Hand-over note after the visit to a sheet-metal shop with four press brakes.

They need a floor-standing six-axis robot arm to tend a press brake. It picks blanks off a stack, holds them to the back gauge, follows the sheet as it bends, and stacks the parts. Two people do this now, and the large blanks are too heavy for them. We expect to sell 300 a year.

**Handling**
- 130 kg, gripper included, with its centre at the tool flange, anywhere in front of the robot
- For large blanks, at shorter reach, the centre may lie 250 mm ahead of the flange and 150 mm to its side
- Reach 2,865 mm from the swivel axis to the wrist centre; the brake's bending line is 1,000 mm above the floor
- A full turn of the swivel; the hand must bend 110° either way
- At least 95°/s on the three main axes and 175°/s on the wrist axes
- Repeatability ±0.05 mm

**Fitting in**
- Base within 850 mm square, fittings included, on M20 floor anchors
- No more than 1,050 kg, for their crane
- Tool flange to ISO 9409-1-125-6-M10
- At the wrist: two 8 mm air lines at 6 bar, 24 V and ten signals
- 400 V three-phase; the control cabinet stands apart

**Conditions**
- Oil mist and scale dust, IP54
- ISO 10218-1. The three main axes need mechanical end stops good for full speed and load. The arm must hold still in a power cut and know its position afterwards
- A worn cable must be replaceable with the robot bolted down

Our works mills, turns, grinds, hobs gears (no tooth grinding), welds, and cuts and bends sheet. Regular suppliers do castings, forgings, mouldings, extrusions, heat treatment, coatings, rubber parts, electronics and drives.

The designer's answer:

**What 130 kg at full stretch asks**

The load weighs 130 × 9.81 = 1,275 N. These cases size the arm:

- Shoulder, all links level: the load alone gives 1,275 × 2.66 m = 3.4 kN·m. With the arm's own weight I estimate 7.6 kN·m.
- Elbow, forearm level: 1,275 × 1.96 m = 2.5 kN·m from the load, and about 4.5 with forearm and wrist.
- Wrist, large blank: 1,275 × √(0.51² + 0.15²) = 680 N·m about roll or tilt, plus some tens for the wrist itself. About the flange axis it is 1,275 × 0.15 = 190 N·m.

**Layout**

1. **Short lower arm, long forearm.** The shoulder stands 465 mm out and 370 mm up. The lower arm is 700 and the forearm 1,700, so 465 + 700 + 1,700 = 2,865 mm. Two equal links of 1,200 reach as far, but with the lower arm upright they put the elbow at 1,570 mm, and the forearm slopes about 28° down to the bending line. Mine has the elbow at 1,070 mm, so the forearm goes in nearly level. The price is an elbow as strong as the shoulder.

2. **Forearm beside the lower arm.** The forearm lies in the swivel's plane and the lower arm to one side, so the forearm can swing down past it. A forked lower arm would block that.

3. **Roll joint at the forearm's far end.** At the elbow end it would carry 1,275 × 1.75 = 2.2 kN·m of bending from the load. At 1,222 mm from the elbow it carries 0.94. Its motor and reducer, 28 kg together, then add about 0.3 kN·m to the elbow, which I accept.

4. **One-sided wrist.** A single cheek carries the tilting body, so the other side stays open for the last motor and its leads. The tilt range is ±125°.

**Holding the arm up**

5. **Gas spring on the shoulder.** Without help, 7.6 kN·m needs 7,600 / (169 × 0.85) = 53 N·m from the motor, against 35 rated. A counterweight giving 4.2 kN·m at 0.4 m would weigh 1,070 kg, more than the whole robot may. A nitrogen spring pushing 18 to 27 kN takes about 4.2 kN·m at full stretch. It lies in a slot of the lower arm, on two pins with sealed, lined bearings.

**Six drives**

Motors are servos with brake and safety-rated absolute encoder, all running to 3,000 rpm. Reducers are cycloidal, and their own bearings carry the joints. Efficiency is taken as 0.85.

| Axis | Motor, N·m | Ratio | Rated output, N·m | Speed, °/s |
|---|---|---|---|---|
| Swivel | 35 | 4 × 40 = 160 | 3,140 | 112 |
| Shoulder, elbow | 35 | 169 | 4,900 | 106 |
| Roll | 11.5 | 2.6 × 32.5 = 84.5 | 800 | 204 |
| Tilt | 11.5 | 1.11 × 81 = 90 | 800 | 198 |
| Flange | 6 | 81 | 412 | 212 |

The reducer sets the rated output on every axis.

6. **Hollow swivel and roll.** A motor on the axis would block the way for the leads. Spur gears put it to one side, which leaves cable tubes of 88 and 44 mm bore.

7. **Belt to the tilt axis.** A motor in line with the tilt reducer would stand 212 mm out behind it. Instead it lies across the wrist's box and drives by a 20 mm toothed belt over 234 mm centres. A sliding plate tensions the belt.

**Stopping a runaway**

8. **Swivel.** A fixed stop would cost part of the turn: lug and pin are 36 and 34 mm wide, so contact comes 35 mm early on each side. I let the pin slide ±40 mm in a T-slot of the base, which gives the full turn back with 1° to spare. Beyond that it folds a steel tube: about 110 kN over 52 mm takes 5.7 kJ.

9. **Shoulder and elbow.** Blocks of soft aluminium, 35 × 56 × 25 mm, stand against cast abutments and are crushed once. The estimates are 3.3 kJ over 24 mm and 1.8 kJ over 15 mm. Tubes and blocks are then renewed.

**Pieces and how they are made**

- Base: cast iron. Turret, lower arm, elbow housing, roll housing and tilting body: ductile iron. All are sand cast and milled. At 300 a year patterns suit these hollow shapes, which would need many closed seams as weldments. Each core needs a way out: the lower arm's leaves partly through a 110 × 60 window in the slot's roof.
- Forearm, wrist housing and belt cover: A356, sand cast. Forearm and wrist housing are heat-treated to T6 before machining. In iron they would weigh about 2.6 times as much, at the end of the longest lever.
- Gears: 16MnCr5, hobbed and case-hardened. We don't grind teeth, so each mesh gets 0.26 mm of backlash to allow for distortion.
- Tool flange and roll plate: C45, turned. Balancer pins: 42CrMo4. Stop pin: 34CrNiMo6.
- Other covers, and brackets: laser-cut sheet, with rubber gaskets on milled faces and foam on cast ones.
- Bought: motors, reducers, gas spring, belt, bearings, seals, sockets, clamps and leads.

**Leads that twist instead of rubbing**

Leads are held only far from each hollow axis. At the swivel, 180° over 0.9 m is 200° a metre; at the roll, 200° over 1.3 m is about 150. They are specified for 360. Outside, a sleeve loops from turret to lower arm and on to the elbow, which it enters on the axis. The base's cable clamp opens through the socket window, so a new lead can be drawn in behind the old one. The flange motor's leads unplug behind a hatch in the forearm. Two lithium cells in the base keep the encoders counting.

**Assembly**

1. Fit cable tube, floor cover, stop pin and swivel reducer to the base, then the centre gear.
2. Lower the turret on; fit the swivel motor with its pinion.
3. Hang the lower arm with its shoulder reducer; fit the shoulder motor.
4. Fit the gas spring discharged, then charge it.
5. Hang the elbow housing with its reducer; fit its motor, then the forearm.
6. Build the roll drive on the bench and lower it in; add the roll plate and its cable tube.
7. Build the wrist with its belt drive, bolt it on, and add tilting body, last reducer, tool flange and motor.
8. Pull in the harness, close the covers, grease, zero and run in.

**Check against the brief**

| Target | Verdict |
|---|---|
| 130 kg in front of the robot | Missed as a lasting load: turret and wrist housing have too little reserve against fatigue. To be tested: the shoulder's worst pose is estimated at 4.8 kN·m of 4.9 |
| Large blanks | Missed as a lasting load: the wrist housing has too little reserve against fatigue here too. Torque met at the wrist: 680 N·m plus some tens for own weight, of 800; 190 of 412 at the flange. The bending load on the reducers' bearings is to be tested |
| Reach 2,865 mm, bending line | Met: 2,865 mm at the shoulder's height, about 2,780 at the bending line's |
| Full turn; hand 110° | Met: ±180° and ±125° |
| 95 and 175°/s | Top speeds met: lowest 106 and 198. Lifting 4.8 kN·m at 95°/s takes 4.8 × 1.66 / 0.85 = 9.4 kW from a 5.5 kW motor, so how often it can do that is to be tested |
| ±0.05 mm | Missed: the swivel's backlash alone is 0.14 mm at full reach, where 0.10 is allowed |
| Base 850 mm square, M20 | Met: about 765 × 692 with air fittings; eight anchors |
| 1,050 kg | Met: 950 |
| Tool flange | Met: rim, threads, dowel hole and Ø80 centre recess. The counterbores of the reducer's screws break the recess's wall, but leave twelve lands of about 6 mm to centre on; a Ø100 recess would clear them, but grippers could then centre only on the rim |
| Air, 24 V, signals, 400 V | Met: two 8 mm lines for 6 bar, and a 12-pole socket at the wrist, two poles for 24 V and ten for signals; the motors' 400 V comes from the separate cabinet through a 500 V socket on the base |
| IP54 | To be tested |
| ISO 10218-1, end stops | To be tested, with a drop test for each stop |
| Power cut | To be tested: six brakes hold the arm, and batteries keep the encoders counting |
| Cable change in place | To be tested on the first robot |
| 300 a year | Processes chosen for it |

**Weak spots, and what must change**

- Reaching backward over itself, the arm asks an estimated 5.2 kN·m of the shoulder, above the reducer's rating. The swivel can turn to face that work instead.
- Swivel backlash is 0.26 / 132 / 40 × 2,865 = 0.14 mm at full reach. Precise positions must be approached from one side. But nothing loads the swivel to one side, and ±0.05 mm allows only 0.10, so the repeatability is missed. The centre gear needs a sprung second half to take up the play, at the cost of some friction. The force of its springs, and how the two halves share the teeth's width, are still to be worked out.
- When a crush tube is fully folded, only about 18 mm of the stop pin's shoe is still under the slot's lips. The shoe is 70 mm long, about the most that passes through a tube's pocket on its way in; one of 64 would keep 12 mm. The pin's root also sees about 670 MPa. In a blank this thick 42CrMo4 yields at 650 MPa, so the pin is of 34CrNiMo6, which yields at 800. The flanks of the turret's lug are milled upright: as cast, their draft would strike the pin 31.5 mm above its root instead of 23.5, which makes 900 MPa of the 670. The drop test must look at both shoe and root.
- The turret's worst place is estimated at 40 ± 87 MPa, where as-cast iron endures about ±100. The corners of the wrist's outlet window see about ±60, roughly the alloy's limit. A crack there would drop the arm, so both places must be thickened, by an amount still to be worked out; weight at the wrist eats into the shoulder's last 0.1 kN·m. The model that follows has neither these thicker places nor the sprung centre gear; both must be made before it is released.
- Some pairs of shoulder and elbow angles would bring the forearm onto the swivel motor, the base or the floor. Only the controller prevents those. I make that limit safety-rated: it reads the motors' safety-rated encoders and cuts the drives by itself, in time to stop short. How early that is will be set from stopping distances measured at full speed and load.

design.py (build123d, millimetres) builds the pieces and their assembly, and ends with product, the parts list, where each made piece names the folder of its shop programs. Its other words: bodies: what moves as one, the first standing still; joins: how the copies of a body hold; joints: a tree, each at 0 in the pose drawn; stops: copies that meet at the end of a range; loops: pins that close a linkage; couples: gears, screws, belts and cables; followers: pushed along until they touch; springs: their two ends; cables: drawn only; order: each copy with the way it comes from, and how far; show: about six seconds of the product at work; stands: false if it is held, hung or bolted down; mounted: what a wall, door or bench holds; pushed: stays until it is moved on; yearly: how many are made in a year; spec: the ratings, loads, sizes and flows of such a product; drives: what moves each axis; tools: tool points with their payload. Part 1 of 6:

FILE: design.py
"""Six-axis press-brake robot: 130 kg payload, 2865 mm reach, 950 kg."""

import math
from functools import cache
from typing import NamedTuple

from build123d import *


X, Y, Z = Vector(1, 0, 0), Vector(0, 1, 0), Vector(0, 0, 1)
FOOT = (Align.CENTER, Align.CENTER, Align.MIN)

# ---------------------------------------------------------------- Shop standards

STOCK = 3  # machining allowance on castings
DRAFT = 1.2
LEAD_IN = 1
PLAY, TUBE_PLAY, SPIGOT_PLAY = 0.04, 0.1, 0.05  # off small pilots and pins, off the cable tubes, and off the reducers' large spigots (H7/h7)
LINK_PLAY, PIN_PLAY = 0.15, 0.08  # off a spigot between two links; off the balancer's pins, which are loaded one way
RING_PRESS, RING_PLAY, END_FLOAT = 0.02, 0.02, 0.2  # a bearing's turning ring is tight, its standing ring slides; along a shaft
DOWEL, SMALL_DOWEL = (8, 20), (6, 16)
DIAMOND_LAND, DIAMOND_PLAY = {8: 1.6, 6: 1}, 0.05  # beside a spigot or a round dowel, a dowel has a diamond head: its lands by diameter, and its play
ZERO_PIN = (6, 8)  # reamed holes for the zeroing gauges: diameter and depth
DRILL_POINT, REAM_SHORT = 0.3, 0.5  # height of a 118 degree point, in diameters; a reamer stops short of it
PITCH = {3: 0.5, 4: 0.7, 5: 0.8, 6: 1, 8: 1.25, 10: 1.5, 12: 1.75, 16: 2}
TAP_DRILL = {3: 2.5, 4: 3.3, 5: 4.2, 6: 5, 8: 6.8, 10: 8.5, 12: 10.2, 16: 14}
CLEARANCE = {3: 3.4, 4: 4.5, 5: 5.5, 6: 6.6, 8: 9, 10: 11, 12: 13.5, 16: 17.5}
HEAD = {3: 5.5, 4: 7, 5: 8.5, 6: 10, 8: 13, 10: 16, 12: 18, 16: 24}  # ISO 4762
HEX_KEY = {3: 2.5, 4: 3, 5: 4, 6: 5, 8: 6, 10: 8, 12: 10, 16: 14}
COUNTERBORE = {5: 10, 6: 11, 8: 15, 10: 18, 12: 20, 16: 26}
SUNK_HEAD, SUNK_KEY = 2.24, {5: 3, 8: 5}  # ISO 10642; the head in diameters
PLUG_D, PLUG_LENGTH, GREASE_WAY = 10, 8, 6.8  # grease plugs and passages; the plugs' taper thread is drawn parallel
GASKET, FOAM = (1.5, 1.2), (4, 2.7)  # free and fitted: rubber on milled faces, foam on cast ones
REBATE_CORD, REBATE = 2, (2.7, 1.5)  # an O-ring round a pilot, and the width and depth of its seat


def facing(at, up):
    """The plane through a point, with its normal along up."""
    up = Vector(up)
    return Plane(origin=at, x_dir=Y if abs(up.X) > 0.5 else X - up * up.X, z_dir=up)


def evenly(count, first=0):
    return tuple(first + 360 * k / count for k in range(count))


def polar(r, angle):
    return r * math.cos(math.radians(angle)), r * math.sin(math.radians(angle))


def spots(on, points):
    return tuple(on.from_local_coords((u, v, 0)) for u, v in points)


def ring(on, circle, angles):
    return spots(on, [polar(circle / 2, a) for a in angles])


def corners(u, v):
    return [(u, v), (-u, v), (-u, -v), (u, -v)]


def oblong(length, width, r, at=(0, 0)):
    """A rounded rectangle, as the circles (u, v, r) that its outline runs round."""
    return tuple((at[0] + u, at[1] + v, r) for u, v in corners(length / 2 - r, width / 2 - r))


def inset(circles, by):
    return tuple((u, v, r - by) for u, v, r in circles)


def flipped(circles):
    return tuple((u, -v, r) for u, v, r in reversed(circles))


class Holes(NamedTuple):
    """Like holes, drilled from their points along way; thread is the tapped length."""
    points: tuple
    way: Vector
    d: float
    depth: float
    size: int = 0
    thread: float = 0
    reamed: bool = False
    countersink: float = 0


def tapped(points, way, size, thread):
    return Holes(tuple(map(Vector, points)), way, TAP_DRILL[size], thread + 3 * PITCH[size], size, thread)


def plug_depth(countersink):
    return max(countersink - PLUG_D, 0) / 2


def port(points, way, depth, countersink=0):
    """Grease passages, tapped for their plugs."""
    return Holes(tuple(map(Vector, points)), way, TAP_DRILL[PLUG_D], depth, PLUG_D, plug_depth(countersink) + PLUG_LENGTH + 3, countersink=countersink)


def doweled(points, way, dowel=DOWEL):
    return Holes(tuple(points), way, dowel[0], dowel[1] / 2 + 2, reamed=True)


def zero_hole(on, radius, angle):
    """Points at the axis. A two-pin gauge fits this hole and its partner on the next link only with the axis at its zero."""
    point, = ring(on, 2 * radius, [angle])
    return Holes((point,), (on.origin - point).normalized(), *ZERO_PIN, reamed=True)


class Seat(NamedTuple):
    """A machined step: all above the plane, up to height, between the two outlines (diameters or circles)."""
    name: str
    on: Plane
    outer: float | tuple
    height: float
    inner: float | tuple = 0
    fit: str = ""  # "bore" and "spigot" are finished and get a lead-in; "behind" is cut from the other side
    # Bores over 100 are finished by circle milling, not with a boring bar


def rebate(face, bore):
    """The seat of an O-ring at the mouth of a bore."""
    return Seat("rebate for the O-ring", face.offset(-REBATE[1]), bore + 2 * REBATE[0], REBATE[1])


class Screws(NamedTuple):
    """A set of socket screws: their heads bear at the points, and they clamp grip. All go in with thread locker."""
    size: int
    length: float
    grip: float
    points: tuple
    way: Vector
    sunk: bool = False

    def moved(self, place):
        turn = Location((0, 0, 0), place.orientation)
        return self._replace(points=tuple((place * Pos(p)).position for p in self.points), way=(turn * Pos(self.way)).position)

    def through(self, above=0):
        return Holes(tuple(p - self.way * above for p in self.points), self.way, CLEARANCE[self.size], above + self.grip + 1, countersink=self.sunk * SUNK_HEAD * self.size)

    def tapped(self, beyond=0):
        thread = math.ceil(self.length - self.grip + 1.5 * PITCH[self.size]) + beyond
        return tapped([p + self.way * self.grip for p in self.points], self.way, self.size, thread)

    def counterbores(self, depth):
        return [Seat(f"counterbore for M{self.size}", facing(p, -self.way), COUNTERBORE[self.size], depth) for p in self.points]

    def copies(self, link=Location()):
        return [link * facing(p, -self.way).location * make_screw(self.size, self.length, self.sunk) for p in self.points]


# ---------------------------------------------------------------- Axes

SHOULDER_OUT, SHOULDER_UP = 465, 370
LOWER_ARM, FOREARM, FLANGE_OUT = 700, 1700, 260
LEAN_BACK, FOREARM_LEAN, TILT_ANGLE = 43, 25, 49
ELBOW_HOME = 82  # from the lower arm's line to the forearm at the controller's zero; with the stop block crushed, the forearm still clears the turret's cheek
ELBOW_ANGLE = LEAN_BACK + FOREARM_LEAN - ELBOW_HOME
RANGES = {"swivel": (-180, 180), "shoulder": (-70, 90), "elbow": (-200, 68), "roll": (-200, 200), "tilt": (-125, 125), "flange": (-360, 360)}
POSE = {"swivel": 0, "shoulder": -LEAN_BACK, "elbow": ELBOW_ANGLE, "roll": 0, "tilt": TILT_ANGLE, "flange": 0}
SPEEDS = {"swivel": 112, "shoulder": 106, "elbow": 106, "roll": 204, "tilt": 198, "flange": 212}
OVERRUN = 1  # the hard stops of the first three axes stand this far beyond the controller's limits
# The controller also limits shoulder and elbow together, which keeps the forearm off the floor, the base and the swivel motor; this limit is safety-rated and cuts the drives by itself

SHOULDER = Pos(-SHOULDER_OUT, 0, SHOULDER_UP)
ARM = SHOULDER * Rot(0, LEAN_BACK, 0)
FORE = ARM * Pos(0, 0, LOWER_ARM) * Rot(0, -LEAN_BACK - FOREARM_LEAN, 0)
WRIST = FORE * Pos(0, 0, FOREARM)
TILT = WRIST * Rot(0, -TILT_ANGLE, 0)

# ---------------------------------------------------------------- Servo motors


class Motor(NamedTuple):
    """The flange's face is z = 0 and the shaft points to +z."""
    square: float
    across: float  # over the flange's corners
    flange: float
    pilot: float
    circle: float
    screw: int
    screw_length: float
    shaft: float
    shaft_length: float
    collar: float  # the shaft's shoulder stands this far out
    key: tuple  # width, height, length, depth in the shaft, depth in the hub
    end_tap: int
    flat: float  # half the width of a side, between the corner flutes
    ribs: int
    seam: float  # between stator frame and brake housing
    length: float
    cap: tuple  # over the encoder: diameter, length
    plug: tuple  # diameter, height of the elbow, length of the barrel
    sockets: tuple  # for power and encoder: where each stands, its axis, and the way its cable leaves
    rotor: float
    bearing: tuple
    rated: float  # N m
    peak: float
    kg: float

    def screws(self):
        return Screws(self.screw, self.screw_length, self.flange, ring(Plane.XY.offset(-self.flange), self.circle, evenly(4, 45)), Z)

    def pilot_seat(self, place):
        return Seat("motor pilot", facing((place * Pos(0, 0, PILOT_DEPTH)).position, way_of(place, -Z)), self.pilot, PILOT_DEPTH, fit="bore")

    def seal_seat(self, place):
        return rebate(facing(place.position, way_of(place, -Z)), self.pilot)


def way_of(place, way):
    return (place * Pos(way)).position - place.position


PILOT_DEPTH = 5
LARGE = Motor(180, 232, 18, 114.3, 200, 12, 35, 35, 79, 8, (10, 8, 56, 5, 3.3), 12, 56, 14, 262, 350, (92, 52), (26, 32, 84),
              (((91, 0, -276), (1, 0, 0), (0, -1, 0.9)), ((62, 0, -375), (1, 0, 0), (0, -1, 0))), 96, (40, 80, 18), 35, 95, 30)
MEDIUM = Motor(130, 165, 12, 110, 145, 8, 25, 22, 40, 6, (6, 6, 20, 3.5, 2.8), 6, 40, 0, 130, 180, (76, 32), (24, 18, 48),
               (((66, 0, -150), (1, 0, 0), (0, 0, -1)), ((12, 0, -212), (0, 0, -1), (1, 1, 0))), 64, (25, 52, 15), 11.5, 28.7, 11)
SMALL = Motor(110, 146, 10, 95, 130, 8, 25, 19, 35, 6, (6, 6, 20, 3.5, 2.8), 6, 33, 0, 150, 196, (76, 32), (24, 18, 48),
              (((54, 0, -211), (1, 0, 0), (0, 0, 1)), ((12, 0, -228), (0, 0, -1), (0, -1, 0))), 54, (25, 52, 15), 6, 18, 7)

# ---------------------------------------------------------------- Cycloidal reducers


class Reducer(NamedTuple):
    """The carrier's face is z = 0; lengths are measured from it toward -z."""
    face: float
    plate: float
    nose: float
    front: float
    seat: float
    length: float
    flange: float
    pilot: float
    body: float
    stem: float  # of the input gear or sleeve
    case_ring: tuple  # circle, angles, size, length
    carrier_ring: tuple  # circle, angles, size, length, grip
    seal: int  # bore of the O-ring in the carrier's face, inside its screws
    ratio: float
    rated: float  # N m
    peak: float
    kg: float
    dowel: tuple = ()  # its angle on the carrier's ring, and its size

    def play(self):
        return SPIGOT_PLAY if self.face > 200 else PLAY

    def case_screws(self):
        circle, angles, size, length = self.case_ring
        return Screws(size, length, self.seat - self.front, ring(Plane.XY.offset(-self.front), circle, angles), -Z)

    def carrier_screws(self):
        circle, angles, size, length, grip = self.carrier_ring
        return Screws(size, length, grip, ring(Plane.XY.offset(grip), circle, angles), -Z)

    def dowel_at(self):
        return Rot(0, 0, self.dowel[0]) * Pos(self.carrier_ring[0] / 2, 0)

    def dowel_hole(self, place=Location(), way=Z):
        """In the link that is screwed to the carrier at that place, or with way -Z in the carrier."""
        return doweled([(place * self.dowel_at()).position], way_of(place, way), self.dowel[1])

    def stack(self):
        """Width of a main bearing, of a cycloid disc and of a planet gear; radius of the crankshafts."""
        bearing = planet = round(self.length / 8)
        return bearing, (self.length - self.plate - 2 * bearing - planet - 6) / 2, planet, (self.face + self.stem) / 4 - 1


JOINT_WALL = 50  # between a large motor and its reducer's carrier
BESIDE_MOTOR = tuple(side + a for side in evenly(4) for a in (-28, -14, 0, 14, 28))
SWIVEL_BOLTS = (0, 18, 36, 54, 72, 90, 180, 230, 248, 266, 284, 312)  # uneven, so the turret fits one way only
ROLL_BOLTS = tuple(a for a in evenly(16, 11.25) if abs(a - 90) > 15)  # none over the pinion
POST_DOWEL = (180, SMALL_DOWEL)  # midway between two crankshafts, at a post of the carrier, whose back an anvil reaches
SWIVEL_UNIT = Reducer(350, 30, 16, 28, 54, 92, 440, 380, 366, 130, (410, evenly(24, 7.5), 12, 45), (320, SWIVEL_BOLTS, 16, 100, 76), 289, 40, 3140, 7840, 72)
ARM_UNIT = Reducer(260, 26, 17, 30, 62, 125, 340, 290, 276, 28, (314, evenly(32, 3), 12, 50), (230, BESIDE_MOTOR, 12, 70, JOINT_WALL), 199, 169, 4900, 12250, 56, (45, DOWEL))
ROLL_UNIT = Reducer(180, 20, 8, 22, 78, 94, 250, 200, 194, 70, (228, ROLL_BOLTS, 10, 70), (140, evenly(12, 15), 10, 30, 14), 97, 32.5, 800, 2000, 17, POST_DOWEL)
TILT_UNIT = Reducer(136, 19, 7, 16, 38, 68, 184, 152, 146, 25, (168, evenly(16, 11.25), 8, 45), (110, evenly(12, 15), 8, 35, 20), 61, 81, 800, 2000, 9, POST_DOWEL)
FLANGE_UNIT = Reducer(116, 17, 6, 23, 42, 66, 162, 134, 126, 16, (148, evenly(16, 11.25), 6, 30), (78, evenly(12, 15), 8, 30, 17), 41, 81, 412, 1030, 6.3, POST_DOWEL)
UNIT_ROOM = 2  # milled clear round a reducer that sits in a tight pocket
PILOT_LENGTH, O_RING_CORD, O_RING_GROOVE, ECCENTRIC = 10, 3, (4, 2.3), 1.5
EFFICIENCY = 0.85


class Gear(NamedTuple):
    module: float
    teeth: int
    low: float
    high: float

    @property
    def tip(self):
        return self.module * (self.teeth / 2 + 1)


BACKLASH = 0.13  # off each gear's teeth, so 0.26 in a mesh: room for the quench and for fixed centres
END_WASHER = {12: (48, 6), 6: (32, 4)}  # diameter and thickness, by screw
WASHER_SPIGOT = 3.5  # reaches into the pinion's bore, short of the shaft

# ---------------------------------------------------------------- Axis 1: base and swivel drive

PAD, PLATE_TOP, BASE_TOP = 3, 32, 140
PLATE = ((0, 0, 346), (-248, 292, 24), (-336, 216, 24))
CONE_FOOT, CONE_TOP = 304, 268
REAR_BLOCK = ((100, -228, 24), (332, -128, 24), (332, 128, 24), (100, 228, 24))
REAR_TOP, REAR_FACE, BASE_WALL = 136, 356, 20
REAR_BOSS = (330, 44, 36, 64, 165)  # x, y, length, width, top: the balancer passes 5 above it
CONE_RIB = (287, 22, 7)  # angle, width, height
ANCHORS = [polar(322, side * a) for a in (55, 85, 112, 165) for side in (1, -1)]  # for M20
ANCHOR_HOLE, ANCHOR_SPOT, ANCHOR_PAD = 22, 38, 42
BASE_DOWELS = [polar(328, a) for a in (46, 77, 99, 176, 210, 235, 261, 283, 314)]
LIFTING_POINTS, EYE_BOLT = [*[polar(324, a) for a in (65, 222, 295)], (-322, 135)], 16  # for four DIN 580 eye bolts; with shoulder -70 and elbow 30 the centre of mass lies between them
BASE_RIBS, RIB = (40, 95, 180, 225, 270, 320), 20
BASE_FLOOR, SEAT_RING, ROOM_FLOOR = (40, 55), 240, 28
FLOOR_SEAT, FLOOR_COVER, FLOOR_OPENING = facing((0, 0, 11), -Z), (594, 2), 568  # the cover that shuts the base from below
FLAT_CLAMP_AT, FLAT_CLAMP = facing((268, 0, 50), X), (200, 16, 24)  # holds the leads in one row, within reach of the socket window
CLAMP_POST, CLAMP_POST_Y = (24, 26, 46), 94  # it is screwed to two posts that hang from the roof: across, along and down
DRAIN_R, DRAIN_ANGLE, DRAIN_Z = 300, BASE_RIBS[1], BASE_FLOOR[1] + 5  # led out through a rib
MOAT_DRAIN = (10, 102)  # lets water out of the reducer's pocket, through the same rib: diameter, height
EARTH_POINT, EARTH_LUG = Plane(origin=(FLAT_CLAMP_AT.origin.X, -CLAMP_POST_Y, 72), x_dir=Z, z_dir=X), (12, 17, 1)  # behind the socket plate
BATTERY_BOX = Plane(origin=(-256, 226, 104), x_dir=(6, 5, 0), z_dir=Z)  # the lid's seat
LID_AT = BATTERY_BOX.offset(GASKET[1])
BOX_SIZE, BOX_WINDOW, LID = (140, 104), (112, 72), (136, 100, 3)
SOCKET_FACE = facing((REAR_FACE - 67 * math.tan(math.radians(DRAFT)), 0, 70), (1, 0, math.tan(math.radians(DRAFT))))
SOCKET_PLATE, SOCKET_WINDOW = (256, 104, 4), (228, 72)
SOCKET, SOCKET_CUTOUT, SOCKET_HOLES, SOCKET_APART = (113, 43), (86, 36), (103, 32), 120  # size 16B panel housings
AIR_INLETS = ((-14, 24), (14, 24))
BOARD, BOARD_HOLES, BOARD_PLUG, STANDOFF = (100, 62, 1.6), (92, 54), (0, 22), 8
BOARD_CORNER, BOARD_HOLE, CELL_ROWS, HOLDER_PEG = 3, 3.2, (-15, 4), (23.2, 6, 2.6)  # AA holders

SWIVEL_FACE = 150
SWIVEL_AT = Pos(0, 0, SWIVEL_FACE)
SWIVEL_GEAR, SWIVEL_PINION = Gear(3, 88, 181, 209), Gear(3, 22, 180, 212)
SWIVEL_CENTRES, SWIVEL_BEARING_ANGLE = SWIVEL_GEAR.module * (SWIVEL_GEAR.teeth + SWIVEL_PINION.teeth) / 2, 135
SWIVEL_MOTOR = Rot(0, 0, SWIVEL_BEARING_ANGLE) * Pos(SWIVEL_CENTRES, 0, 263) * Rot(180, 0, 0)  # its plugs face outward
SWIVEL_SLEEVE = (106, 176, 172, 184)  # bore, flange, its two faces
SWIVEL_BEARING, SWIVEL_BEARING_Z = (120, 150, 16), 214
SWIVEL_CARRIER_BEARING, SLEEVE_SHOULDER = (130, 165, 18), 4  # the centre gear's second bearing, in the carrier's face, and the sleeve's step that rests on it
GEAR_FLOAT = 0.5  # of a centre gear between its two bearings, so that the bolted stack can't clamp them
SWIVEL_SEAL, SWIVEL_SEAL_Z = (100, 125, 12), 233
SWIVEL_TUBE = (88, 100, 126, 37, 42, 248)  # bore, outside, flange, flange's faces, end
CENTRE_HOLE, CENTRE_TOP = 104, 264  # where the leads rise out of the turret
SWIVEL_ZERO = (-240, 0, 8)  # x, y, diameter: at the swivel's zero a pin drops through the turret into the base

# The swivel's stop is a pin on a shoe in a T-slot: the turret's lug pushes it to one end or the other, which leaves a full turn. In an overrun the shoe
#   folds up a steel tube, which is then renewed: about 110 kN over 52 takes the 5.7 kJ of the stretched, loaded arm and its rotor at full speed
STOP_R, STOP_SEAT, STOP_TRAVEL, STOP_PLAY = 268, 132, 40, 0.5
STOP_AT = Plane.XY.offset(STOP_SEAT).shift_origin((STOP_R, 0, STOP_SEAT))
STOP_PIN, STOP_SHOE = (34, 32), (50, 70, 19)  # diameter and height above the seat; the foot's width, length and thickness
CRUSH_TUBE, TUBE_FOLD, TUBE_SCREW = (35, 3.5, 76), 52, 10  # diameter, wall and length; how far it folds; from its far end to its screw
SLOT_DEPTH, SLOT_END, TUBE_POCKET, SLOT_WALL = CRUSH_TUBE[0] + 1, STOP_TRAVEL + STOP_SHOE[1] / 2, 57, 11
STOP_COVER, STOP_DRAIN = (76, 310, 4), 8
STOP_LUG, STOP_LUG_BOTTOM = (206, 296, 36), 146  # a rib under the turret's nose: its two radii and its thickness between the milled flanks
FLANK_TOP = STOP_SEAT + STOP_PIN[1] + 2  # the flanks are milled upright to just above the pin, so that it isn't struck at its tip

# ---------------------------------------------------------------- Turret and axis 2

TURRET_BOTTOM, TURRET_PARTING, TUB_FLOOR, TUB_RIM = 144, 172, 228, 262
SKIRT, TUB, TUB_WALL = 207, 190, 13
CHEEK_NEAR, CHEEK_R, CHEEK_FAR_R = -75, 186, 170
TUB_PLAN = ((0, 0, TUB), (*polar(SWIVEL_CENTRES, SWIVEL_BEARING_ANGLE), 100), (-410, 198, -150), (-560, 30, 18), (-560, -56, 18), (-279, -276, -202))
NOSE_UNDERSIDE = ((212, 130), (212, 138), (246, 169, 16), (290, 173), (530, 173, 130), (600, 280), (600, 130))  # r, z: a deep keel that wraps round the bottom of the cheek
KEEL_RELIEF = (-328, -6, 46, 218)  # x, y, diameter, top: a dome cored out of the keel's thickest place
NOSE_RELIEF = ((-120, -60, 36), (-120, 70, 30), (-196, 84, 22), (-182, -45, 22))
SPINE, SPINE_Y = ((144, 215), (142, 328, 6), (70, 343, 200), (-400, 552), (-400, 215)), (-73, -44)  # its faces at the foot
FAR_WEB, FAR_WEB_Y = ((-160, 215), (-160, TUB_FLOOR - 1), (-194, TUB_FLOOR - 1, 24), (-194, 333, 30), (-400, 526), (-400, 215)), (20, 50)  # its toe runs out into the tub's floor
NOOK = ((-380, 42), (-275, 42), (-316, 55, 12), (-276, 98), (-380, 98))  # x, y: rounds off the tub where its far wall meets that web
COLLAR = ((-420, 215), (-250, 215), (-250, 232), (-292, 240, 24), (-262, 370, 170), (-296, 470, 120), (-400, 528))  # x, z: fills in between spine and far web, round the cheek
HAUNCH = ((-300, 220), (-300, 340), (-250, 340), (-130, 220))  # x, z: the tub's near wall runs up into the spine, over the sight hole
SILL, SILL_Y = ((-300, 220), (-300, 292), (-196, 292, 30), (-172, 220)), -22  # thickens the spine round that hole
SIGHT_HOLE, HARNESS_HOLE = (-226, 240, 54), (-250, 296, 70)  # x, z, diameter
HARNESS_BOSS = (94, 70)  # round that hole in the far web: its diameter and its face
CHEEK_RIBS, ZERO_PAD, ZERO_BLOCK = (37, -37), (203, -34, 44, 34), (54, 30, 10)
LUG = ((-100, -148), (-146, -194, 4), (-118, -222, 8), (-20, -176))  # from the shoulder axis
ZERO_R, SHOULDER_ZERO = 208, -8  # at this angle of the shoulder a stepped pin passes the lugs of lower arm and turret
LUG_Y, LUG_HOLE, LUG_REAMED = (-74, -26), polar(ZERO_R, 242), 12
LUG_FACE = facing((-SHOULDER_OUT - 126, -50, SHOULDER_UP - 174), (-1, 0, 1))
SHOULDER_UNIT = ARM * Rot(-90, 0, 0)
SHOULDER_CARRIER = SHOULDER * Rot(-90, 0, 0)
SHOULDER_MOTOR = SHOULDER * Pos(0, JOINT_WALL, 0) * Rot(90, 0, 0)
INPUT_SLEEVE, INPUT_SEAL = 55, (55, 72, 8)

# A stop of shoulder or elbow is a bar of soft aluminium with its back against a cast abutment; its screw only keeps it there. In an overrun it is upset, and then
#   renewed: from 90 to 190 kN over 24 it takes the 3.3 kJ of the stretched, loaded arm and its rotor at full speed, and the elbow's 1.8 kJ over 15
STOP_BLOCK, STOP_SIDES, ABUTMENT = (35, 56, 25), (-1, 1), (-20, 32)  # an abutment's two sides, outward from the block's middle


def stop_block_at(axis, y, up, radius, face, way):
    """A block at that radius from an axis (x, z), whose face lies on the ray at that angle; way is 1 if it stands anticlockwise of it. Its y points to its back."""
    ray, along = Vector(polar(1, face)), Vector(polar(way, face + 90))
    u, v, _ = Vector(axis) + ray * radius + along * STOP_BLOCK[1] / 2
    return Plane(origin=(u, y, v), x_dir=Vector(along.X, 0, along.Y).cross(up), z_dir=up)


FORWARD_DOG, BACK_DOG_ANGLE = 257, 104  # the faces of the lower arm's lug and of its hidden dog, as angles from its +x
SHOULDER_STOP_R, SHOULDER_STOP_Y, SHOULDER_STOP_ROOT = 211, -77, 40
SHOULDER_STOPS = [stop_block_at((-SHOULDER_OUT, SHOULDER_UP), SHOULDER_STOP_Y, -Y, SHOULDER_STOP_R, face + limit + way * OVERRUN, way)
                  for face, limit, way in zip((BACK_DOG_ANGLE, FORWARD_DOG), RANGES["shoulder"], STOP_SIDES)]
BACK_DOG = oblong(72, 56, 3, (SHOULDER_STOP_R - 15, 28))

# ---------------------------------------------------------------- Balancer
# It is longest with the lower arm upright, and pushes the arm back there from either lean. It is let down through its valve before a pin is drawn.

UPPER_PIVOT, LOWER_PIVOT, BALANCER_Y = (-168, 22), (98, 243), -245
PIVOT_BEARING, PIVOT_OUTER_WIDTH, CIRCLIP = (40, 62, 28), 22, (55, 65, 2)  # sealed and lined with PTFE, so they take no grease
EYE_R, EYE_WIDTH, BARREL, ROD, PISTON = 41, 56, 96, 50, 80
BARREL_END, STROKE = 468, (-160, 35)  # it would bottom only well beyond a crushed stop block
PIN_BOSS, PIN_BOSS_FACE = 84, -194  # on the turret
PIN_STEM, PIN_FLANGE, PIN_CIRCLE, PIN_COLLAR = (44, 30), 12, 66, 48  # of the lower pin
UPPER_CAP, LOWER_CAP = (100, 10), (78, 20)
UPPER_EYE = (ARM * Pos(UPPER_PIVOT[0], BALANCER_Y, UPPER_PIVOT[1])).position
LOWER_EYE = Vector(LOWER_PIVOT[0], BALANCER_Y, LOWER_PIVOT[1])
BALANCER_LENGTH = (LOWER_EYE - UPPER_EYE).length
BALANCER = Plane(origin=UPPER_EYE, x_dir=Y, z_dir=LOWER_EYE - UPPER_EYE).location
BELLOWS, BELLOWS_FOLDS, BELLOWS_WALL, BAND = (454, BALANCER_LENGTH - 62), 7, 1, (12, 1)
WORM_HOUSING = (22, 8)  # of a hose band: length and diameter
CUFFS, CUFF_SQUEEZE = (BARREL - 2, BARREL - 8), 0.2  # their seats on barrel and eye

# ---------------------------------------------------------------- Lower arm and axis 3

ARM_OUTER, DISC_OUTER, ARM_PARTING, DISC_INNER, HEAD_INNER, ARM_WALL = -335, -185, -180, -80, -178, 13
DISC_R, HEAD_R, EAR_R = 190, 150, 97
ARM_SIDE = ((*UPPER_PIVOT, EAR_R), (38, 245, 86), (712, 430, -600), (0, LOWER_ARM, HEAD_R), (-268, 168, -76))
ARM_OUTER_LINE = ((-335, 470), (-332, 580), (-320, 680), (-294, 770), (-246, 860))  # y, z
ARM_INNER_LINE = ((-100, 110), (-116, 200), (-146, 300), (-170, 400), (HEAD_INNER, 490))
ARM_ROOM = ((-157, 165, 14), (81, 451, 16), (712, 430, -614), (92, 558, 18), (0, LOWER_ARM, -148), (-126, 585, 18))  # above the slot's roof, which closes the shank's box
SLOT_ROOM = ((-70, 170, 12), (44, 192, 18), (84, 245, 22), (89, 358, 12))  # lightens both cheeks of the slot
EAR_SWEEP = ((-DISC_R - 6, -90), (-DISC_R - 6, -104), (-262, -176, 60), (-272, -200), (-300, -200), (-300, -90))  # x, y
SLOT_Y, SLOT_R, SLOT_FILLET = -298, 56, 24
SLOT_ROOF, SLOT_LENGTH = 50, 520  # the roof clears the balancer even with a stop block crushed
ROOF_WINDOW = (290, 110, 60)  # carries the shank's core: from the pin, length and width
CAP_RECESS, CAP_SEAT, EAR_BORE, PIN_END, SPACER_FACE = 130, -319, 50, (35, -140), -187
VALVE_HOLE, VALVE_WAY = (-208, 146, 62), (-230, -90)  # y, z, diameter; from x to x, through the slot's roof
ARM_LUG, ARM_LUG_Y, ARM_LUG_HOLE = polar(ZERO_R, 242 - SHOULDER_ZERO), (-108, -82), 20
ARM_PORTS, PORT_SINK = ((-8, -115), (85, 58)), 17  # each plug lies at the bottom of a countersink
EAR_BLEND = ((-228, -50), (-179, -80, 46), (-132, -132), (-130, -40))  # x, z: fills the corner between ear and disc
MOTOR_RECESS = 270
ELBOW_FACE = -193
ELBOW_CARRIER = Pos(0, ELBOW_FACE, LOWER_ARM) * Rot(90, 0, 0)
ELBOW_UNIT = Pos(0, ELBOW_FACE, 0) * Rot(90, 0, 0)
ELBOW_MOTOR = Pos(0, ELBOW_FACE - JOINT_WALL, LOWER_ARM) * Rot(-90, 0, 90)
ELBOW_DOG, ELBOW_DOG_R, ELBOW_DOG_Y = (52, 70), (178, 216), (-174, -83)  # on the elbow housing: its faces, as angles from its +x
ELBOW_STOPS = [stop_block_at((0, LOWER_ARM), HEAD_INNER, Y, sum(ELBOW_DOG_R) / 2, ELBOW_HOME + face + limit + way * OVERRUN, way) for face, limit, way in zip(ELBOW_DOG, RANGES["elbow"], STOP_SIDES)]
ELBOW_ZERO = 20  # the angle of the zeroing holes on the lower arm

# ---------------------------------------------------------------- Elbow housing and forearm

ELBOW_R, ELBOW_FAR, ELBOW_BOSS, ELBOW_WALL = 173, 130, 148, 11
ELBOW_SEAT = ELBOW_FACE + ARM_UNIT.seat
ROOT_FACE, ROOT_R, ROOT_FLANGE, ROOT_SPIGOT = 212, 150, 24, (216, 5)
ELBOW_NECK = ((0, -85), (100, -70, 80), (154, 10, 120), (163, 100, 250), (ROOT_R, 182, 40), (ROOT_R, ROOT_FACE + STOCK), (0, ROOT_FACE + STOCK))
ELBOW_PLATE, ELBOW_WINDOW, SLEEVE_GLAND = (132, 4), 74, (50, 1.5, 66, 20, 44)  # the harness enters on the axis, so it only twists
TUBE_LINE = ((123, 236), (113.5, 370), (105, 460), (96, 570), (89.5, 650), (85.5, 730), (84.5, 800), (87, 890), (89, 980), (89, 1052))  # r, z
FOREARM_WALL, FOREARM_END, END_FLANGE = 10, 1072, 22
WAIST_WALL, WAIST = 18, (650, 730)  # the wall swells inward at these heights of the tube's line, where the bulge runs out
END_PLAN = ((0, 0, 112), (52, 158, 50), (-52, 158, 50))
BULGE_WIDTH, BULGE_R, BULGE_LINE = 166, 30, ((0, 640), (70, 702), (186, 828), (186, 1052), (0, 1052))  # y, z
HATCH = facing((0, -96, 898), -Y)
HATCH_SIZE, HATCH_WINDOW, HATCH_COVER = (98, 180), (66, 148), 5
HATCH_BLEND, TYPE_PAD = 6, (52, 32, 1010, 252)  # a low pad under the end flange: width, height, z and angle
LOGO_PAD, FOREARM_BOSSES = (58, 384, 598), ((457, 127), (826, 107))  # width, from, to; z and top of each boss
CLIP_LEDGE, CLIP_HEIGHTS, CLIP_SCREWS_X = (-17, 4, 18), (854, 884), -26  # inside, facing the hatch: its edge, its face and its thickness; for the guide and the coupler
COUPLER = (31, 70)  # where the wrist's two leads unplug

# ---------------------------------------------------------------- Axis 4

ROLL_FACE = 1222
ROLL_AT = Pos(0, 0, ROLL_FACE)
ROLL_SEAT, ROLL_PARTING = ROLL_FACE - ROLL_UNIT.seat, 1098
ROLL_DRUM = ((111, FOREARM_END - STOCK), (112, ROLL_PARTING), (117, 1112, 30), (125, 1126, 20), (125, ROLL_SEAT + STOCK))
ROLL_GEAR, ROLL_PINION = Gear(2, 78, 1097, 1115), Gear(2, 30, 1096, 1116)
ROLL_CENTRES = ROLL_GEAR.module * (ROLL_GEAR.teeth + ROLL_PINION.teeth) / 2
ROLL_MOTOR = Pos(0, ROLL_CENTRES, FOREARM_END) * Rot(0, 0, -90)
ROLL_SLEEVE = (54, 126, 1113, 1124)
ROLL_BEARING, ROLL_BEARING_Z = (70, 90, 10), 1085
ROLL_CARRIER_BEARING, ROLL_CARRIER_LIP = (65, 85, 10), 6  # the centre gear's second bearing, behind a lip in the carrier
ROLL_SEAL = (50, 65, 8)
ROLL_TUBE = (44, 50, 80, 1236, 1241, 1068)
ROLL_ZERO = (132, -30)  # radius and angle of the two zeroing pads
ROLL_PLATE, ROLL_PLATE_STEP, WRIST_FACE, WRIST_SPIGOT = (248, 1217), (240, 1234), 1244, (190, 4)
ROLL_RECESS, WRIST_OPENING = 164, 104
BLOCK_PAD, SENSOR_PAD = (-129, -2, 54, 1104), (-140, -38, 84)  # face, from y, to y (, from z)
BLOCK_BAR, BLOCK_STEM, BLOCK_HEIGHT = (-92, 72, 1148, 1176), (2, 50, 1112, 1200), 15  # y and z limits

# ---------------------------------------------------------------- Axis 5, measured from the wrist centre

WRIST_BOTTOM, WRIST_FLANGE, WRIST_FLANGE_R = WRIST_FACE - FOREARM, 26, 126
WRIST_NEAR, WRIST_TOP, WRIST_CHAMFER, WRIST_WALL = -90, -149, (55, -176), 11
NECK, NECK_R, WRIST_EDGE = 176, 44, 5
CHAMFER_END, CHEEK_ROOT_R = 108, 16  # the box's two chamfers run out into the cheek's side ribs in a blend
CHEEK = ((0, 0, 109), (-35, -292, 58), (35, -292, 58))
CHEEK_INNER, CHEEK_RIM, CHEEK_RIB = 150, 208, 14
RIM_PLAN = inset(CHEEK, CHEEK_RIM * math.tan(math.radians(DRAFT)))
COVER_FACE, COVER_FLANGE, COVER_TOP, COVER_WALL = CHEEK_RIM + GASKET[1], 7, 229, 5
TILT_FACE, DRUM_R, DRUM_LIP = 95, 99, 103
TILT_AT = Pos(0, TILT_FACE, 0) * Rot(90, 0, 0)
TILT_SEAT = TILT_FACE + TILT_UNIT.seat
TILT_BEARING, TILT_TRACK, TILT_BEARING_Y, TILT_SEAL = (25, 47, 12), (32, 0.9), 165, (25, 40, 7)
FRONT_BEARING, FRONT_BEARING_Y, TILT_COLLAR = (17, 35, 10), 99, (30, 2)  # the input shaft's second bearing, in the carrier
BELT_PITCH, BELT_TEETH, PULLEY_TEETH, BELT_CENTRES = 8, 87, (27, 30), 234  # HTD 696-8M-20
BELT_Y, BELT_WIDTH, BELT_BACK, PITCH_LINE = 190, 20, 2.4, 0.69
GROOVES = {27: (3.53, 2.68, 11.3, 0.87), 30: (3.61, 2.63, 7, 1.02)}  # ISO 13050 H8M, by number of teeth: depth, root radius, flank angle and tip radius
PULLEY_Y, PULLEY_FLANGE, TILT_SHOULDER = (189, 211), (84, 2), 186
MOTOR_LEDGE, MOTOR_PLATE, BELT_TAKE_UP = 168, (136, 184, 8), 2
BELT_ROOM, RIM_END = MOTOR_PLATE[0] + 6, 12  # the room is only as wide as the motor plate needs: the rim beside it stiffens the cheek, and is thin only at its two ends
TILT_MOTOR = Pos(0, MOTOR_LEDGE, -BELT_CENTRES) * Rot(-90, 0, 90)
OUTLET = facing((-4, WRIST_NEAR - 1, -305), -Y)
OUTLET_PLATE_AT = OUTLET.offset(GASKET[1]).location
OUTLET_PLATE, OUTLET_WINDOW = (116, 64, 4), (96, 50)
OUTLET_HOLES = {"socket": (-34, 0, 16.5), "grommet": (0, -2, 32), "air 1": (35, 13, 16.5), "air 2": (35, -13, 16.5)}  # the motor's plugs pass the split grommet's hole
AIR_FITTING, USER_SOCKET = (16, 1, 19, 44, 8, 8), (16, 1.5, 26, 6, 11)  # thread, pitch, collar, height, bore, and the air fitting's inner collet
NECK_PLUG = (-8, -374)

# ---------------------------------------------------------------- Axis 6, measured from the wrist centre

FLANGE_MOTOR, FLANGE_FACE = Pos(0, 0, 118), 226
FLANGE_AT = Pos(0, 0, FLANGE_FACE)
BARREL_R, TILT_PARTING, TILT_DISC_R, TILT_FAR = 82, 128, 84, 98
TILT_PLAN = ((-46, -30, 40), (46, -30, 40), (72, 90, 14), (-72, 90, 14))
TILT_GUSSET = ((-75, 140), (-75, 112), (22, 8, 40), (64, -24, 30), (64, -100), (120, -100), (120, 140))  # y, z
WEB_INNER, WEB_HOLE, CLAMP_PAD = 70, (14, 89, 40), -86
FLANGE_ZERO = 112.5  # the angle of the zeroing holes in barrel and tool flange, between the screws of both
TOOL_FLANGE, TOOL_BACK, TOOL_RECESS, TOOL_BORE = 160, 222, (80, 8), 30
TOOL_CIRCLE, TOOL_DOWEL = 125, 10  # holes, dowel, 160 h8 rim and 80 H7 recess to ISO 9409-1-125-6-M10; the carrier screws' counterbores break the recess's wall

# ---------------------------------------------------------------- Harness fittings

SLEEVE, INNER_BUNDLE, WRIST_SLEEVE, SLEEVE_SQUEEZE = 50, 32, 28, 1
BOOT, BOOT_CUFF = 60, 18  # coated fabric, from the turret's centre hole to the far web; the leads twist freely in it
SADDLE = {SLEEVE: (76, 32, 6), INNER_BUNDLE: (52, 18, 5), WRIST_SLEEVE: (48, 18, 4)}  # between screws, width, screw
SADDLE_SHEET, BRACKET, BRACKET_BOSS = 2, 6, (26, 4)
SADDLE_BAND = 9
POWER_LEAD, SIGNAL_LEAD, AIR_LINE, BATTERY_LEAD = {LARGE: 13, MEDIUM: 10, SMALL: 8}, 6, 8, 5
LEADS = {  # in the order of their row under the base: the diameter, and the place in the round bundle
    "swivel power": (POWER_LEAD[LARGE], (-11, 17)), "elbow power": (POWER_LEAD[LARGE], (-16, -3)), "flange power": (POWER_LEAD[SMALL], (-4, 0)), "tilt power": (POWER_LEAD[MEDIUM], (0, 9)),
    "roll power": (POWER_LEAD[MEDIUM], (9, -7)), "shoulder power": (POWER_LEAD[LARGE], (20, -1)), "air 1": (AIR_LINE, (-10, 6)), "air 2": (AIR_LINE, (10, 5)),
    "swivel signal": (SIGNAL_LEAD, (-20, 8)), "elbow signal": (SIGNAL_LEAD, (-8, -14)), "user": (SIGNAL_LEAD, (-7, -7)), "tilt signal": (SIGNAL_LEAD, (0, -6)),
    "roll signal": (SIGNAL_LEAD, (1, -13)), "flange signal": (SIGNAL_LEAD, (4, 0)), "shoulder signal": (SIGNAL_LEAD, (9, 14)), "battery": (BATTERY_LEAD, None),
}
SWIVEL_LEADS = [name for name in LEADS if name != "battery"]
ROLL_LEADS = [name for name in LEADS if name.split()[0] in ("tilt", "flange", "air", "user")]
FOREARM_LEADS, OUTLET_LEADS = [*ROLL_LEADS, "roll power", "roll signal"], ["flange power", "flange signal"]
ROW_WEB = 1.5
ROW_STEPS = [d + ROW_WEB for d, _ in LEADS.values()]
ROW = {name: sum(ROW_STEPS[:k]) + (ROW_STEPS[k] - sum(ROW_STEPS)) / 2 for k, name in enumerate(LEADS)}
GRIP_LENGTH, GRIP_SPREAD, GRIP_SQUEEZE = 12, 1.15, 0.048  # the leads fan out to pass a split seal one by one; its oversize, as a share of its bore
GROMMET_LEAN = 50  # of the holes in the outlet's grommet, toward the saddle
BUSH_LENGTH, BUSH_WALL, BUSH_LIP = 12, 2, 1.5  # in the mouths of the cable tubes
BRACKET_SEAT = facing((0, ARM_OUTER - BRACKET_BOSS[1], 0), -Y)
UPPER_BRACKET = ((-42, 500, 11), (44, 428, 12), (78, 452, 12), (24, 500, 12))  # x, z on the lower arm
UPPER_FIXING, UPPER_SADDLE = ((-42, 500), (-4, 496)), (40, 464, -40)
LOWER_BRACKET = ((-72, 150, 12), (2, 150, 12), (2, 176, 12), (-50, 232, 11))
LOWER_FIXING, LOWER_SADDLE = ((-50, 232), (-58, 198)), (-35, 163, 0)
TURRET_BRACKET = (44, 52, 66)  # width, foot, leg
TILT_BRACKET = ((-22, 72, 9), (22, 72, 9), (22, 96, 9), (8, 146, 9), (-8, 146, 9), (-22, 96, 9))
TILT_FIXING, TILT_SADDLE = ((0, 146), (0, 128)), 84


def saddle_screws(at, sleeve):
    apart, _, size = SADDLE[sleeve]
    return Screws(size, size + SADDLE_SHEET, SADDLE_SHEET, spots(Plane.XY.offset(SADDLE_SHEET), [(-apart / 2, 0), (apart / 2, 0)]), -Z).moved(at)


def plate_screws(size, length, on, grip, points):
    return Screws(size, length, grip, spots(on.offset(grip), points), -on.z_dir)


ELBOW_PAD = facing((0, ELBOW_BOSS, 0), Y)
ELBOW_PLATE_AT, HATCH_COVER_AT = (pad.offset(FOAM[1]).location for pad in (ELBOW_PAD, HATCH))
TILT_PAD = facing((0, CLAMP_PAD, 0), -Y)
ZERO_FACE = facing((-SHOULDER_OUT - ZERO_PAD[0], -4, SHOULDER_UP + 4), -X)
LUG_BRACKET = Plane(origin=LUG_FACE.origin, x_dir=(-1, 0, -1), z_dir=LUG_FACE.z_dir).location
LEG_OUT = TURRET_BRACKET[1] - 14  # from the foot's screws to the leg's outer face
CLIP_AT = Plane(origin=(LEG_OUT, 0, -16), x_dir=Z, z_dir=X).location
GUIDE_AT, INNER_CLIP_AT = (Plane(origin=(CLIP_SCREWS_X + way * SADDLE[size][0] / 2, CLIP_LEDGE[1], z), x_dir=X * way, z_dir=-Y).location
                           for size, way, z in zip((SLEEVE, INNER_BUNDLE), (1, -1), CLIP_HEIGHTS))  # a wide clip that only guides the bundle, and the coupler's
SADDLES = {
    "lower": BRACKET_SEAT.location * Pos(*LOWER_SADDLE[:2], BRACKET) * Rot(0, 0, LOWER_SADDLE[2]),
    "upper": BRACKET_SEAT.location * Pos(*UPPER_SADDLE[:2], BRACKET) * Rot(0, 0, UPPER_SADDLE[2]),
    "outlet": OUTLET_PLATE_AT * Pos(6, 44, OUTLET_PLATE[2]),
    "tilt": TILT_PAD.location * Pos(0, TILT_SADDLE, BRACKET),
}

# ---------------------------------------------------------------- Screwed joints, each in the frame of its link

SWIVEL_CASE = SWIVEL_UNIT.case_screws().moved(SWIVEL_AT)
SWIVEL_CARRIER = SWIVEL_UNIT.carrier_screws().moved(SWIVEL_AT)
SWIVEL_GEAR_SCREWS = Screws(8, 25, 16, ring(Plane.XY.offset(SWIVEL_SLEEVE[3] + 16), 156, evenly(8)), -Z)

SWIVEL_TUBE_SCREWS = Screws(4, 10, 5, ring(Plane.XY.offset(SWIVEL_TUBE[3]), 114, evenly(4, 45)), Z)
SWIVEL_MOTOR_SCREWS = LARGE.screws().moved(SWIVEL_MOTOR)
SOCKET_PLATE_SCREWS = plate_screws(6, 16, SOCKET_FACE, FOAM[1] + SOCKET_PLATE[2], [*corners(118, 44), (0, 44), (0, -44)])
SOCKET_AT = [SOCKET_FACE.location * Pos(side * SOCKET_APART / 2, -12, FOAM[1] + SOCKET_PLATE[2]) for side in (-1, 1)]
SOCKET_SCREWS = Screws(4, 8, 4, tuple((at * Pos(u, v, 4)).position for at in SOCKET_AT for u, v in corners(SOCKET_HOLES[0] / 2, SOCKET_HOLES[1] / 2)), -SOCKET_FACE.z_dir)
EARTH_SCREW = plate_screws(6, 10, EARTH_POINT, EARTH_LUG[2], [(0, 0)])
FLOOR_SCREWS = plate_screws(5, 12, FLOOR_SEAT, GASKET[1] + FLOOR_COVER[1], [polar((FLOOR_COVER[0] + FLOOR_OPENING) / 4, a) for a in evenly(16)])
FLAT_CLAMP_SCREWS = plate_screws(5, 35, FLAT_CLAMP_AT, FLAT_CLAMP[2], [(way * CLAMP_POST_Y, 0) for way in (1, -1)])
STOP_COVER_SCREWS = plate_screws(6, 16, STOP_AT, STOP_COVER[2], corners(32, 58))
CRUSH_TUBE_SCREWS = plate_screws(5, 8, STOP_AT, STOP_COVER[2], [(0, way * (SLOT_END + CRUSH_TUBE[2] - TUBE_SCREW)) for way in STOP_SIDES])
STOP_BLOCK_SET = Screws(6, 30, 18, spots(Plane.XY.offset(18), [(0, 14)]), -Z)
SHOULDER_STOP_SCREWS, ELBOW_STOP_SCREWS = (STOP_BLOCK_SET._replace(points=sum((STOP_BLOCK_SET.moved(on.location).points for on in stops), ()), way=-stops[0].z_dir) for stops in (SHOULDER_STOPS, ELBOW_STOPS))
LID_SCREWS = plate_screws(5, 12, BATTERY_BOX, GASKET[1] + LID[2], corners(61, 43))
STANDOFF_SCREWS = plate_screws(3, 6, LID_AT, LID[2], corners(BOARD_HOLES[0] / 2, BOARD_HOLES[1] / 2))
BOARD_AT = LID_AT.location * Pos(0, 0, -STANDOFF) * Rot(180, 0, 0)
BOARD_SCREWS = plate_screws(3, 5, Plane.XY, BOARD[2], corners(BOARD_HOLES[0] / 2, BOARD_HOLES[1] / 2)).moved(BOARD_AT)
SHOULDER_CARRIER_SCREWS = ARM_UNIT.carrier_screws().moved(SHOULDER_CARRIER)
SHOULDER_CASE = ARM_UNIT.case_screws().moved(Rot(-90, 0, 0))
SHOULDER_MOTOR_SCREWS = LARGE.screws().moved(SHOULDER_MOTOR)
ZERO_SCREWS = plate_screws(6, 12, ZERO_FACE, 3.5, [(-14, 0), (14, 0)])
LUG_SCREWS = plate_screws(6, 16, Plane.XY, BRACKET, [(0, -11), (0, 11)]).moved(LUG_BRACKET)
UPPER_PIN_AT = facing((UPPER_PIVOT[0], CAP_SEAT, UPPER_PIVOT[1]), -Y)
UPPER_PIN_SCREWS = Screws(6, 12, 4, ring(UPPER_PIN_AT.offset(4), 80, evenly(4, 45 + LEAN_BACK)), Y)
LOWER_PIN_AT = facing((LOWER_PIVOT[0], PIN_BOSS_FACE, LOWER_PIVOT[1]), -Y)
LOWER_CAP_AT = facing((LOWER_PIVOT[0], BALANCER_Y - EYE_WIDTH / 2 - 2, LOWER_PIVOT[1]), -Y)
LOWER_PIN_SCREWS = Screws(8, 30, PIN_FLANGE, ring(LOWER_PIN_AT.offset(PIN_FLANGE), PIN_CIRCLE, evenly(6)), Y)  # their preload bears 2.3 kN m; the balancer asks 1.4
LOWER_PIN_TIP = PIN_BOSS_FACE - BALANCER_Y + PIVOT_BEARING[2] / 2 - END_FLOAT  # short of the inner ring's face, so the cap clamps the ring
LOWER_CAP_NOSE, LOWER_CAP_FLOOR = LOWER_PIN_TIP + END_FLOAT - PIN_BOSS_FACE + LOWER_CAP_AT.origin.Y, 8
LOWER_CAP_SCREW = plate_screws(12, 40, LOWER_PIN_AT.offset(LOWER_PIN_TIP), LOWER_CAP_FLOOR - LOWER_CAP_NOSE + END_FLOAT, [(0, 0)])
UPPER_BRACKET_SCREWS = plate_screws(8, 16, BRACKET_SEAT, BRACKET, UPPER_FIXING)
LOWER_BRACKET_SCREWS = plate_screws(8, 16, BRACKET_SEAT, BRACKET, LOWER_FIXING)
ELBOW_CARRIER_SCREWS = ARM_UNIT.carrier_screws().moved(ELBOW_CARRIER)
ELBOW_MOTOR_SCREWS = LARGE.screws().moved(ELBOW_MOTOR)
ELBOW_CASE = ARM_UNIT.case_screws().moved(ELBOW_UNIT)
ELBOW_PLATE_SCREWS = plate_screws(6, 16, ELBOW_PAD, FOAM[1] + ELBOW_PLATE[1], [polar(56, a) for a in evenly(6)])
ROOT_SCREWS = Screws(10, 40, ROOT_FLANGE, ring(Plane.XY.offset(ROOT_FACE + ROOT_FLANGE), 274, evenly(20)), -Z)
ROOT_DOWEL = ring(Plane.XY.offset(ROOT_FACE), 274, [99])
HATCH_SCREWS = plate_screws(5, 16, HATCH, FOAM[1] + HATCH_COVER, corners(41, 44))._replace(sunk=True)
END_POINTS = [polar(103, 270 + side * a) for a in (12, 36, 54, 72, 90) for side in (1, -1)] + [(side * x, y) for x, y in ((102, 50), (98, 100), (94, 150), (74, 191), (25, 198)) for side in (1, -1)]
END_SCREWS = Screws(8, 35, END_FLANGE, spots(Plane.XY.offset(FOREARM_END - END_FLANGE), END_POINTS), Z)
END_DOWELS = spots(Plane.XY.offset(FOREARM_END), [(100, 75), (-100, 75)])
ROLL_MOTOR_SCREWS = MEDIUM.screws().moved(ROLL_MOTOR)
ROLL_CASE = ROLL_UNIT.case_screws().moved(ROLL_AT)
ROLL_CARRIER = ROLL_UNIT.carrier_screws().moved(ROLL_AT)
ROLL_GEAR_SCREWS = Screws(6, 16, 9, ring(Plane.XY.offset(ROLL_SLEEVE[2] - 9), 108, evenly(6)), Z)
ROLL_TUBE_SCREWS = Screws(5, 10, 5, ring(Plane.XY.offset(ROLL_TUBE[4]), 66, evenly(4, 45)), -Z)
BLOCK_SCREWS = Screws(8, 16, 7, tuple(Vector(BLOCK_PAD[0] - 7, y, 1124) for y in (12, 40)), X)
# The dowel stands under the cheek, where no driver reaches; the screws leave 8 MPa on the joint there, and the peak moment takes off 3.6
WRIST_ANGLES = [*(270 + a for a in (-19, 0, 19)), *(90 + side * a for a in (65, 77, 90, 109) for side in (1, -1))]
WRIST_SCREWS = Screws(10, 40, WRIST_FLANGE, ring(Plane.XY.offset(WRIST_FACE + WRIST_FLANGE), 224, WRIST_ANGLES), -Z)
WRIST_DOWEL = ring(Plane.XY.offset(WRIST_FACE), 224, [65])
TILT_CASE = TILT_UNIT.case_screws().moved(TILT_AT)
TILT_CARRIER = TILT_UNIT.carrier_screws().moved(TILT_AT)
TILT_PLATE_AT = facing(TILT_MOTOR.position, Y)
TILT_MOTOR_SCREWS = MEDIUM.screws()._replace(length=20).moved(TILT_MOTOR)
TILT_PLATE_SCREWS = plate_screws(6, 20, TILT_PLATE_AT, MOTOR_PLATE[2], corners(26, 80))
COVER_POINTS = [polar(98, a) for a in (10, 60, 120, 170)] + [(side * x, z) for x, z in ((93, -90), (86, -220), (80, -308), (30, -339)) for side in (1, -1)]
COVER_SCREWS = Screws(5, 16, GASKET[1] + COVER_FLANGE, tuple(Vector(x, COVER_FACE + COVER_FLANGE, z) for x, z in COVER_POINTS), -Y)
OUTLET_SCREWS = plate_screws(4, 12, OUTLET, GASKET[1] + OUTLET_PLATE[2], corners(53, 27))
FLANGE_CASE = FLANGE_UNIT.case_screws().moved(FLANGE_AT)
FLANGE_CARRIER = FLANGE_UNIT.carrier_screws().moved(FLANGE_AT)
FLANGE_MOTOR_SCREWS = SMALL.screws().moved(FLANGE_MOTOR)
TILT_BRACKET_SCREWS = plate_screws(5, 12, TILT_PAD, BRACKET, TILT_FIXING)
CLIP_SCREW, INNER_CLIP_SCREW = (plate_screws(SADDLE[sleeve][2], length, Plane.XY, SADDLE_SHEET, [(-SADDLE[sleeve][0] / 2, 0)]) for sleeve, length in ((SLEEVE, 8), (INNER_BUNDLE, 12)))
GUIDE_SCREW = CLIP_SCREW._replace(length=INNER_CLIP_SCREW.length).moved(GUIDE_AT)
SADDLE_SCREWS = {name: saddle_screws(at, WRIST_SLEEVE if name in ("outlet", "tilt") else SLEEVE) for name, at in SADDLES.items()}


def passage(inlet, radius, face):
    """Leads the grease from a port in a flange's rim to the bore of the carrier under it."""
    x, y, z = inlet.points[0]
    return [Holes(inlet.points, inlet.way, GREASE_WAY, math.hypot(x, y) - radius), Holes((Z * face - inlet.way * radius,), Z, GREASE_WAY, z - face)]


def radial_ports(on, radius, angles, depth):
    return [port([p], (on.origin - p).normalized(), depth) for p in ring(on, 2 * radius, angles)]


# Each grease room has a filler, and a vent that stands open while it is filled
BASE_PORT, = radial_ports(Plane.XY.offset(DRAIN_Z), DRAIN_R, [DRAIN_ANGLE], DRAIN_R - SWIVEL_UNIT.body / 2 - 1)
TURRET_PORT = port([(*polar(110, angle), TUB_FLOOR) for angle in (40, 290)], -Z, 20)
ARM_PORT = port([(x, DISC_OUTER, z) for x, z in ARM_PORTS], Y, 24, PORT_SINK)
ELBOW_PORTS = radial_ports(Plane.XZ.offset(96), ELBOW_R - 1, (270, 335), 36)
ROLL_PORT, = radial_ports(Plane.XY.offset(1228), ROLL_PLATE_STEP[0] / 2, [240], 15)
ROLL_PASSAGE = passage(ROLL_PORT, ROLL_TUBE[1] / 2 + 8, ROLL_FACE)
ROLL_VENT = port([(0, ROLL_CENTRES + 55, 1112)], -Y, 19)
TILT_PORTS = radial_ports(Plane.XZ.offset(-161), CHEEK[0][2] - 3.5, (0, 90), 34)
NECK_PORT = port([(-NECK / 2 - 3, *NECK_PLUG)], X, 20)  # for the leak test of the dry motor room
TOOL_PORT, = radial_ports(Plane.XY.offset(234), TOOL_FLANGE / 2, [240], 15)
TOOL_PASSAGE = passage(TOOL_PORT, 6, FLANGE_FACE)
FLANGE_VENT, = radial_ports(Plane.XY.offset(166), BARREL_R - 1, [270], 20)

# ---------------------------------------------------------------- Modelling helpers


def tangents(circles):
    """The outward normal's angle along each straight of an outline that runs anticlockwise round circles; a negative radius is a hollow bend."""
    return [math.degrees(math.atan2(v1 - v0, u1 - u0) - math.acos((r0 - r1) / math.hypot(u1 - u0, v1 - v0)))
            for (u0, v0, r0), (u1, v1, r1) in zip(circles, (*circles[1:], circles[0]))]


def bends(circles):
    """Start, middle and end of the outline's arc on each circle."""
    normals, arcs = tangents(circles), []
    for k, (u, v, r) in enumerate(circles):
        sweep = (normals[k] - normals[k - 1]) % 360 - 360 * (r < 0)
        arcs.append([Vector(u, v) + Vector(polar(r, normals[k - 1] + sweep * share)) for share in (0, 0.5, 1)])
    return arcs


def outline(shape):
    """A sketch: a circle of that diameter, or the outline round circles."""
    with BuildSketch() as sketch:
        if isinstance(shape, tuple):
            arcs = bends(shape)
            with BuildLine():
                for before, arc in zip((arcs[-1], *arcs), arcs):
                    Line(before[2], arc[0])
                    ThreePointArc(*arc)
            make_face()
        else:
            Circle(shape / 2)
    return sketch.sketch


def polygon(points):
    """A sketch through points (u, v), rounded where a third number gives a radius."""
    with BuildSketch() as sketch:
        Polygon(*[p[:2] for p in points], align=None)
        for u, v, r in (p for p in points if len(p) > 2):
            fillet(sketch.vertices().sort_by_distance((u, v, 0))[0], r)
    return sketch.sketch


def spin(profile, on=Plane.XY, mode=Mode.ADD):
    """Revolves a half section (r, height) about the plane's normal."""
    revolve(on.location * Plane.XZ.location * polygon(profile), Axis(on.origin, on.z_dir), mode=mode)


def band(inner, outer, low, high):
    """The half section of a ring."""
    return [(inner / 2, low), (outer / 2, low), (outer / 2, high), (inner / 2, high)]


def about_y(x=0, z=0):
    return facing((x, 0, z), Y)


def prism(sketch, on, amount, taper=0, mode=Mode.ADD):
    extrude(on.location * sketch, abs(amount), dir=on.z_dir * math.copysign(1, amount), mode=mode) if not taper else drafted(sketch, on, amount, taper, mode)


def drafted(sketch, on, amount, taper, mode):
    face = (on.location * sketch).face()
    extrude(face if face.normal_at().dot(on.z_dir) * amount > 0 else -face, abs(amount), taper=taper, mode=mode)


def side(y):
    """The plane for side views (x, z); it faces -y."""
    return Plane.XZ.offset(-y)


def sector(radii, angles):
    """A sketch between two radii and two rays, with straight sides."""
    return polygon([(*polar(r, a), 3) for r, a in zip((*radii, *radii[::-1]), sorted(angles * 2))])


def slot(travel, r):
    """The outline of a slot along v."""
    return ((0, -travel, r), (0, travel, r))


def edges_at(part, on):
    return [e for e in part.edges() if all(abs(on.to_local_coords(e @ t).Z) < 0.01 for t in (0, 0.3, 0.7))]
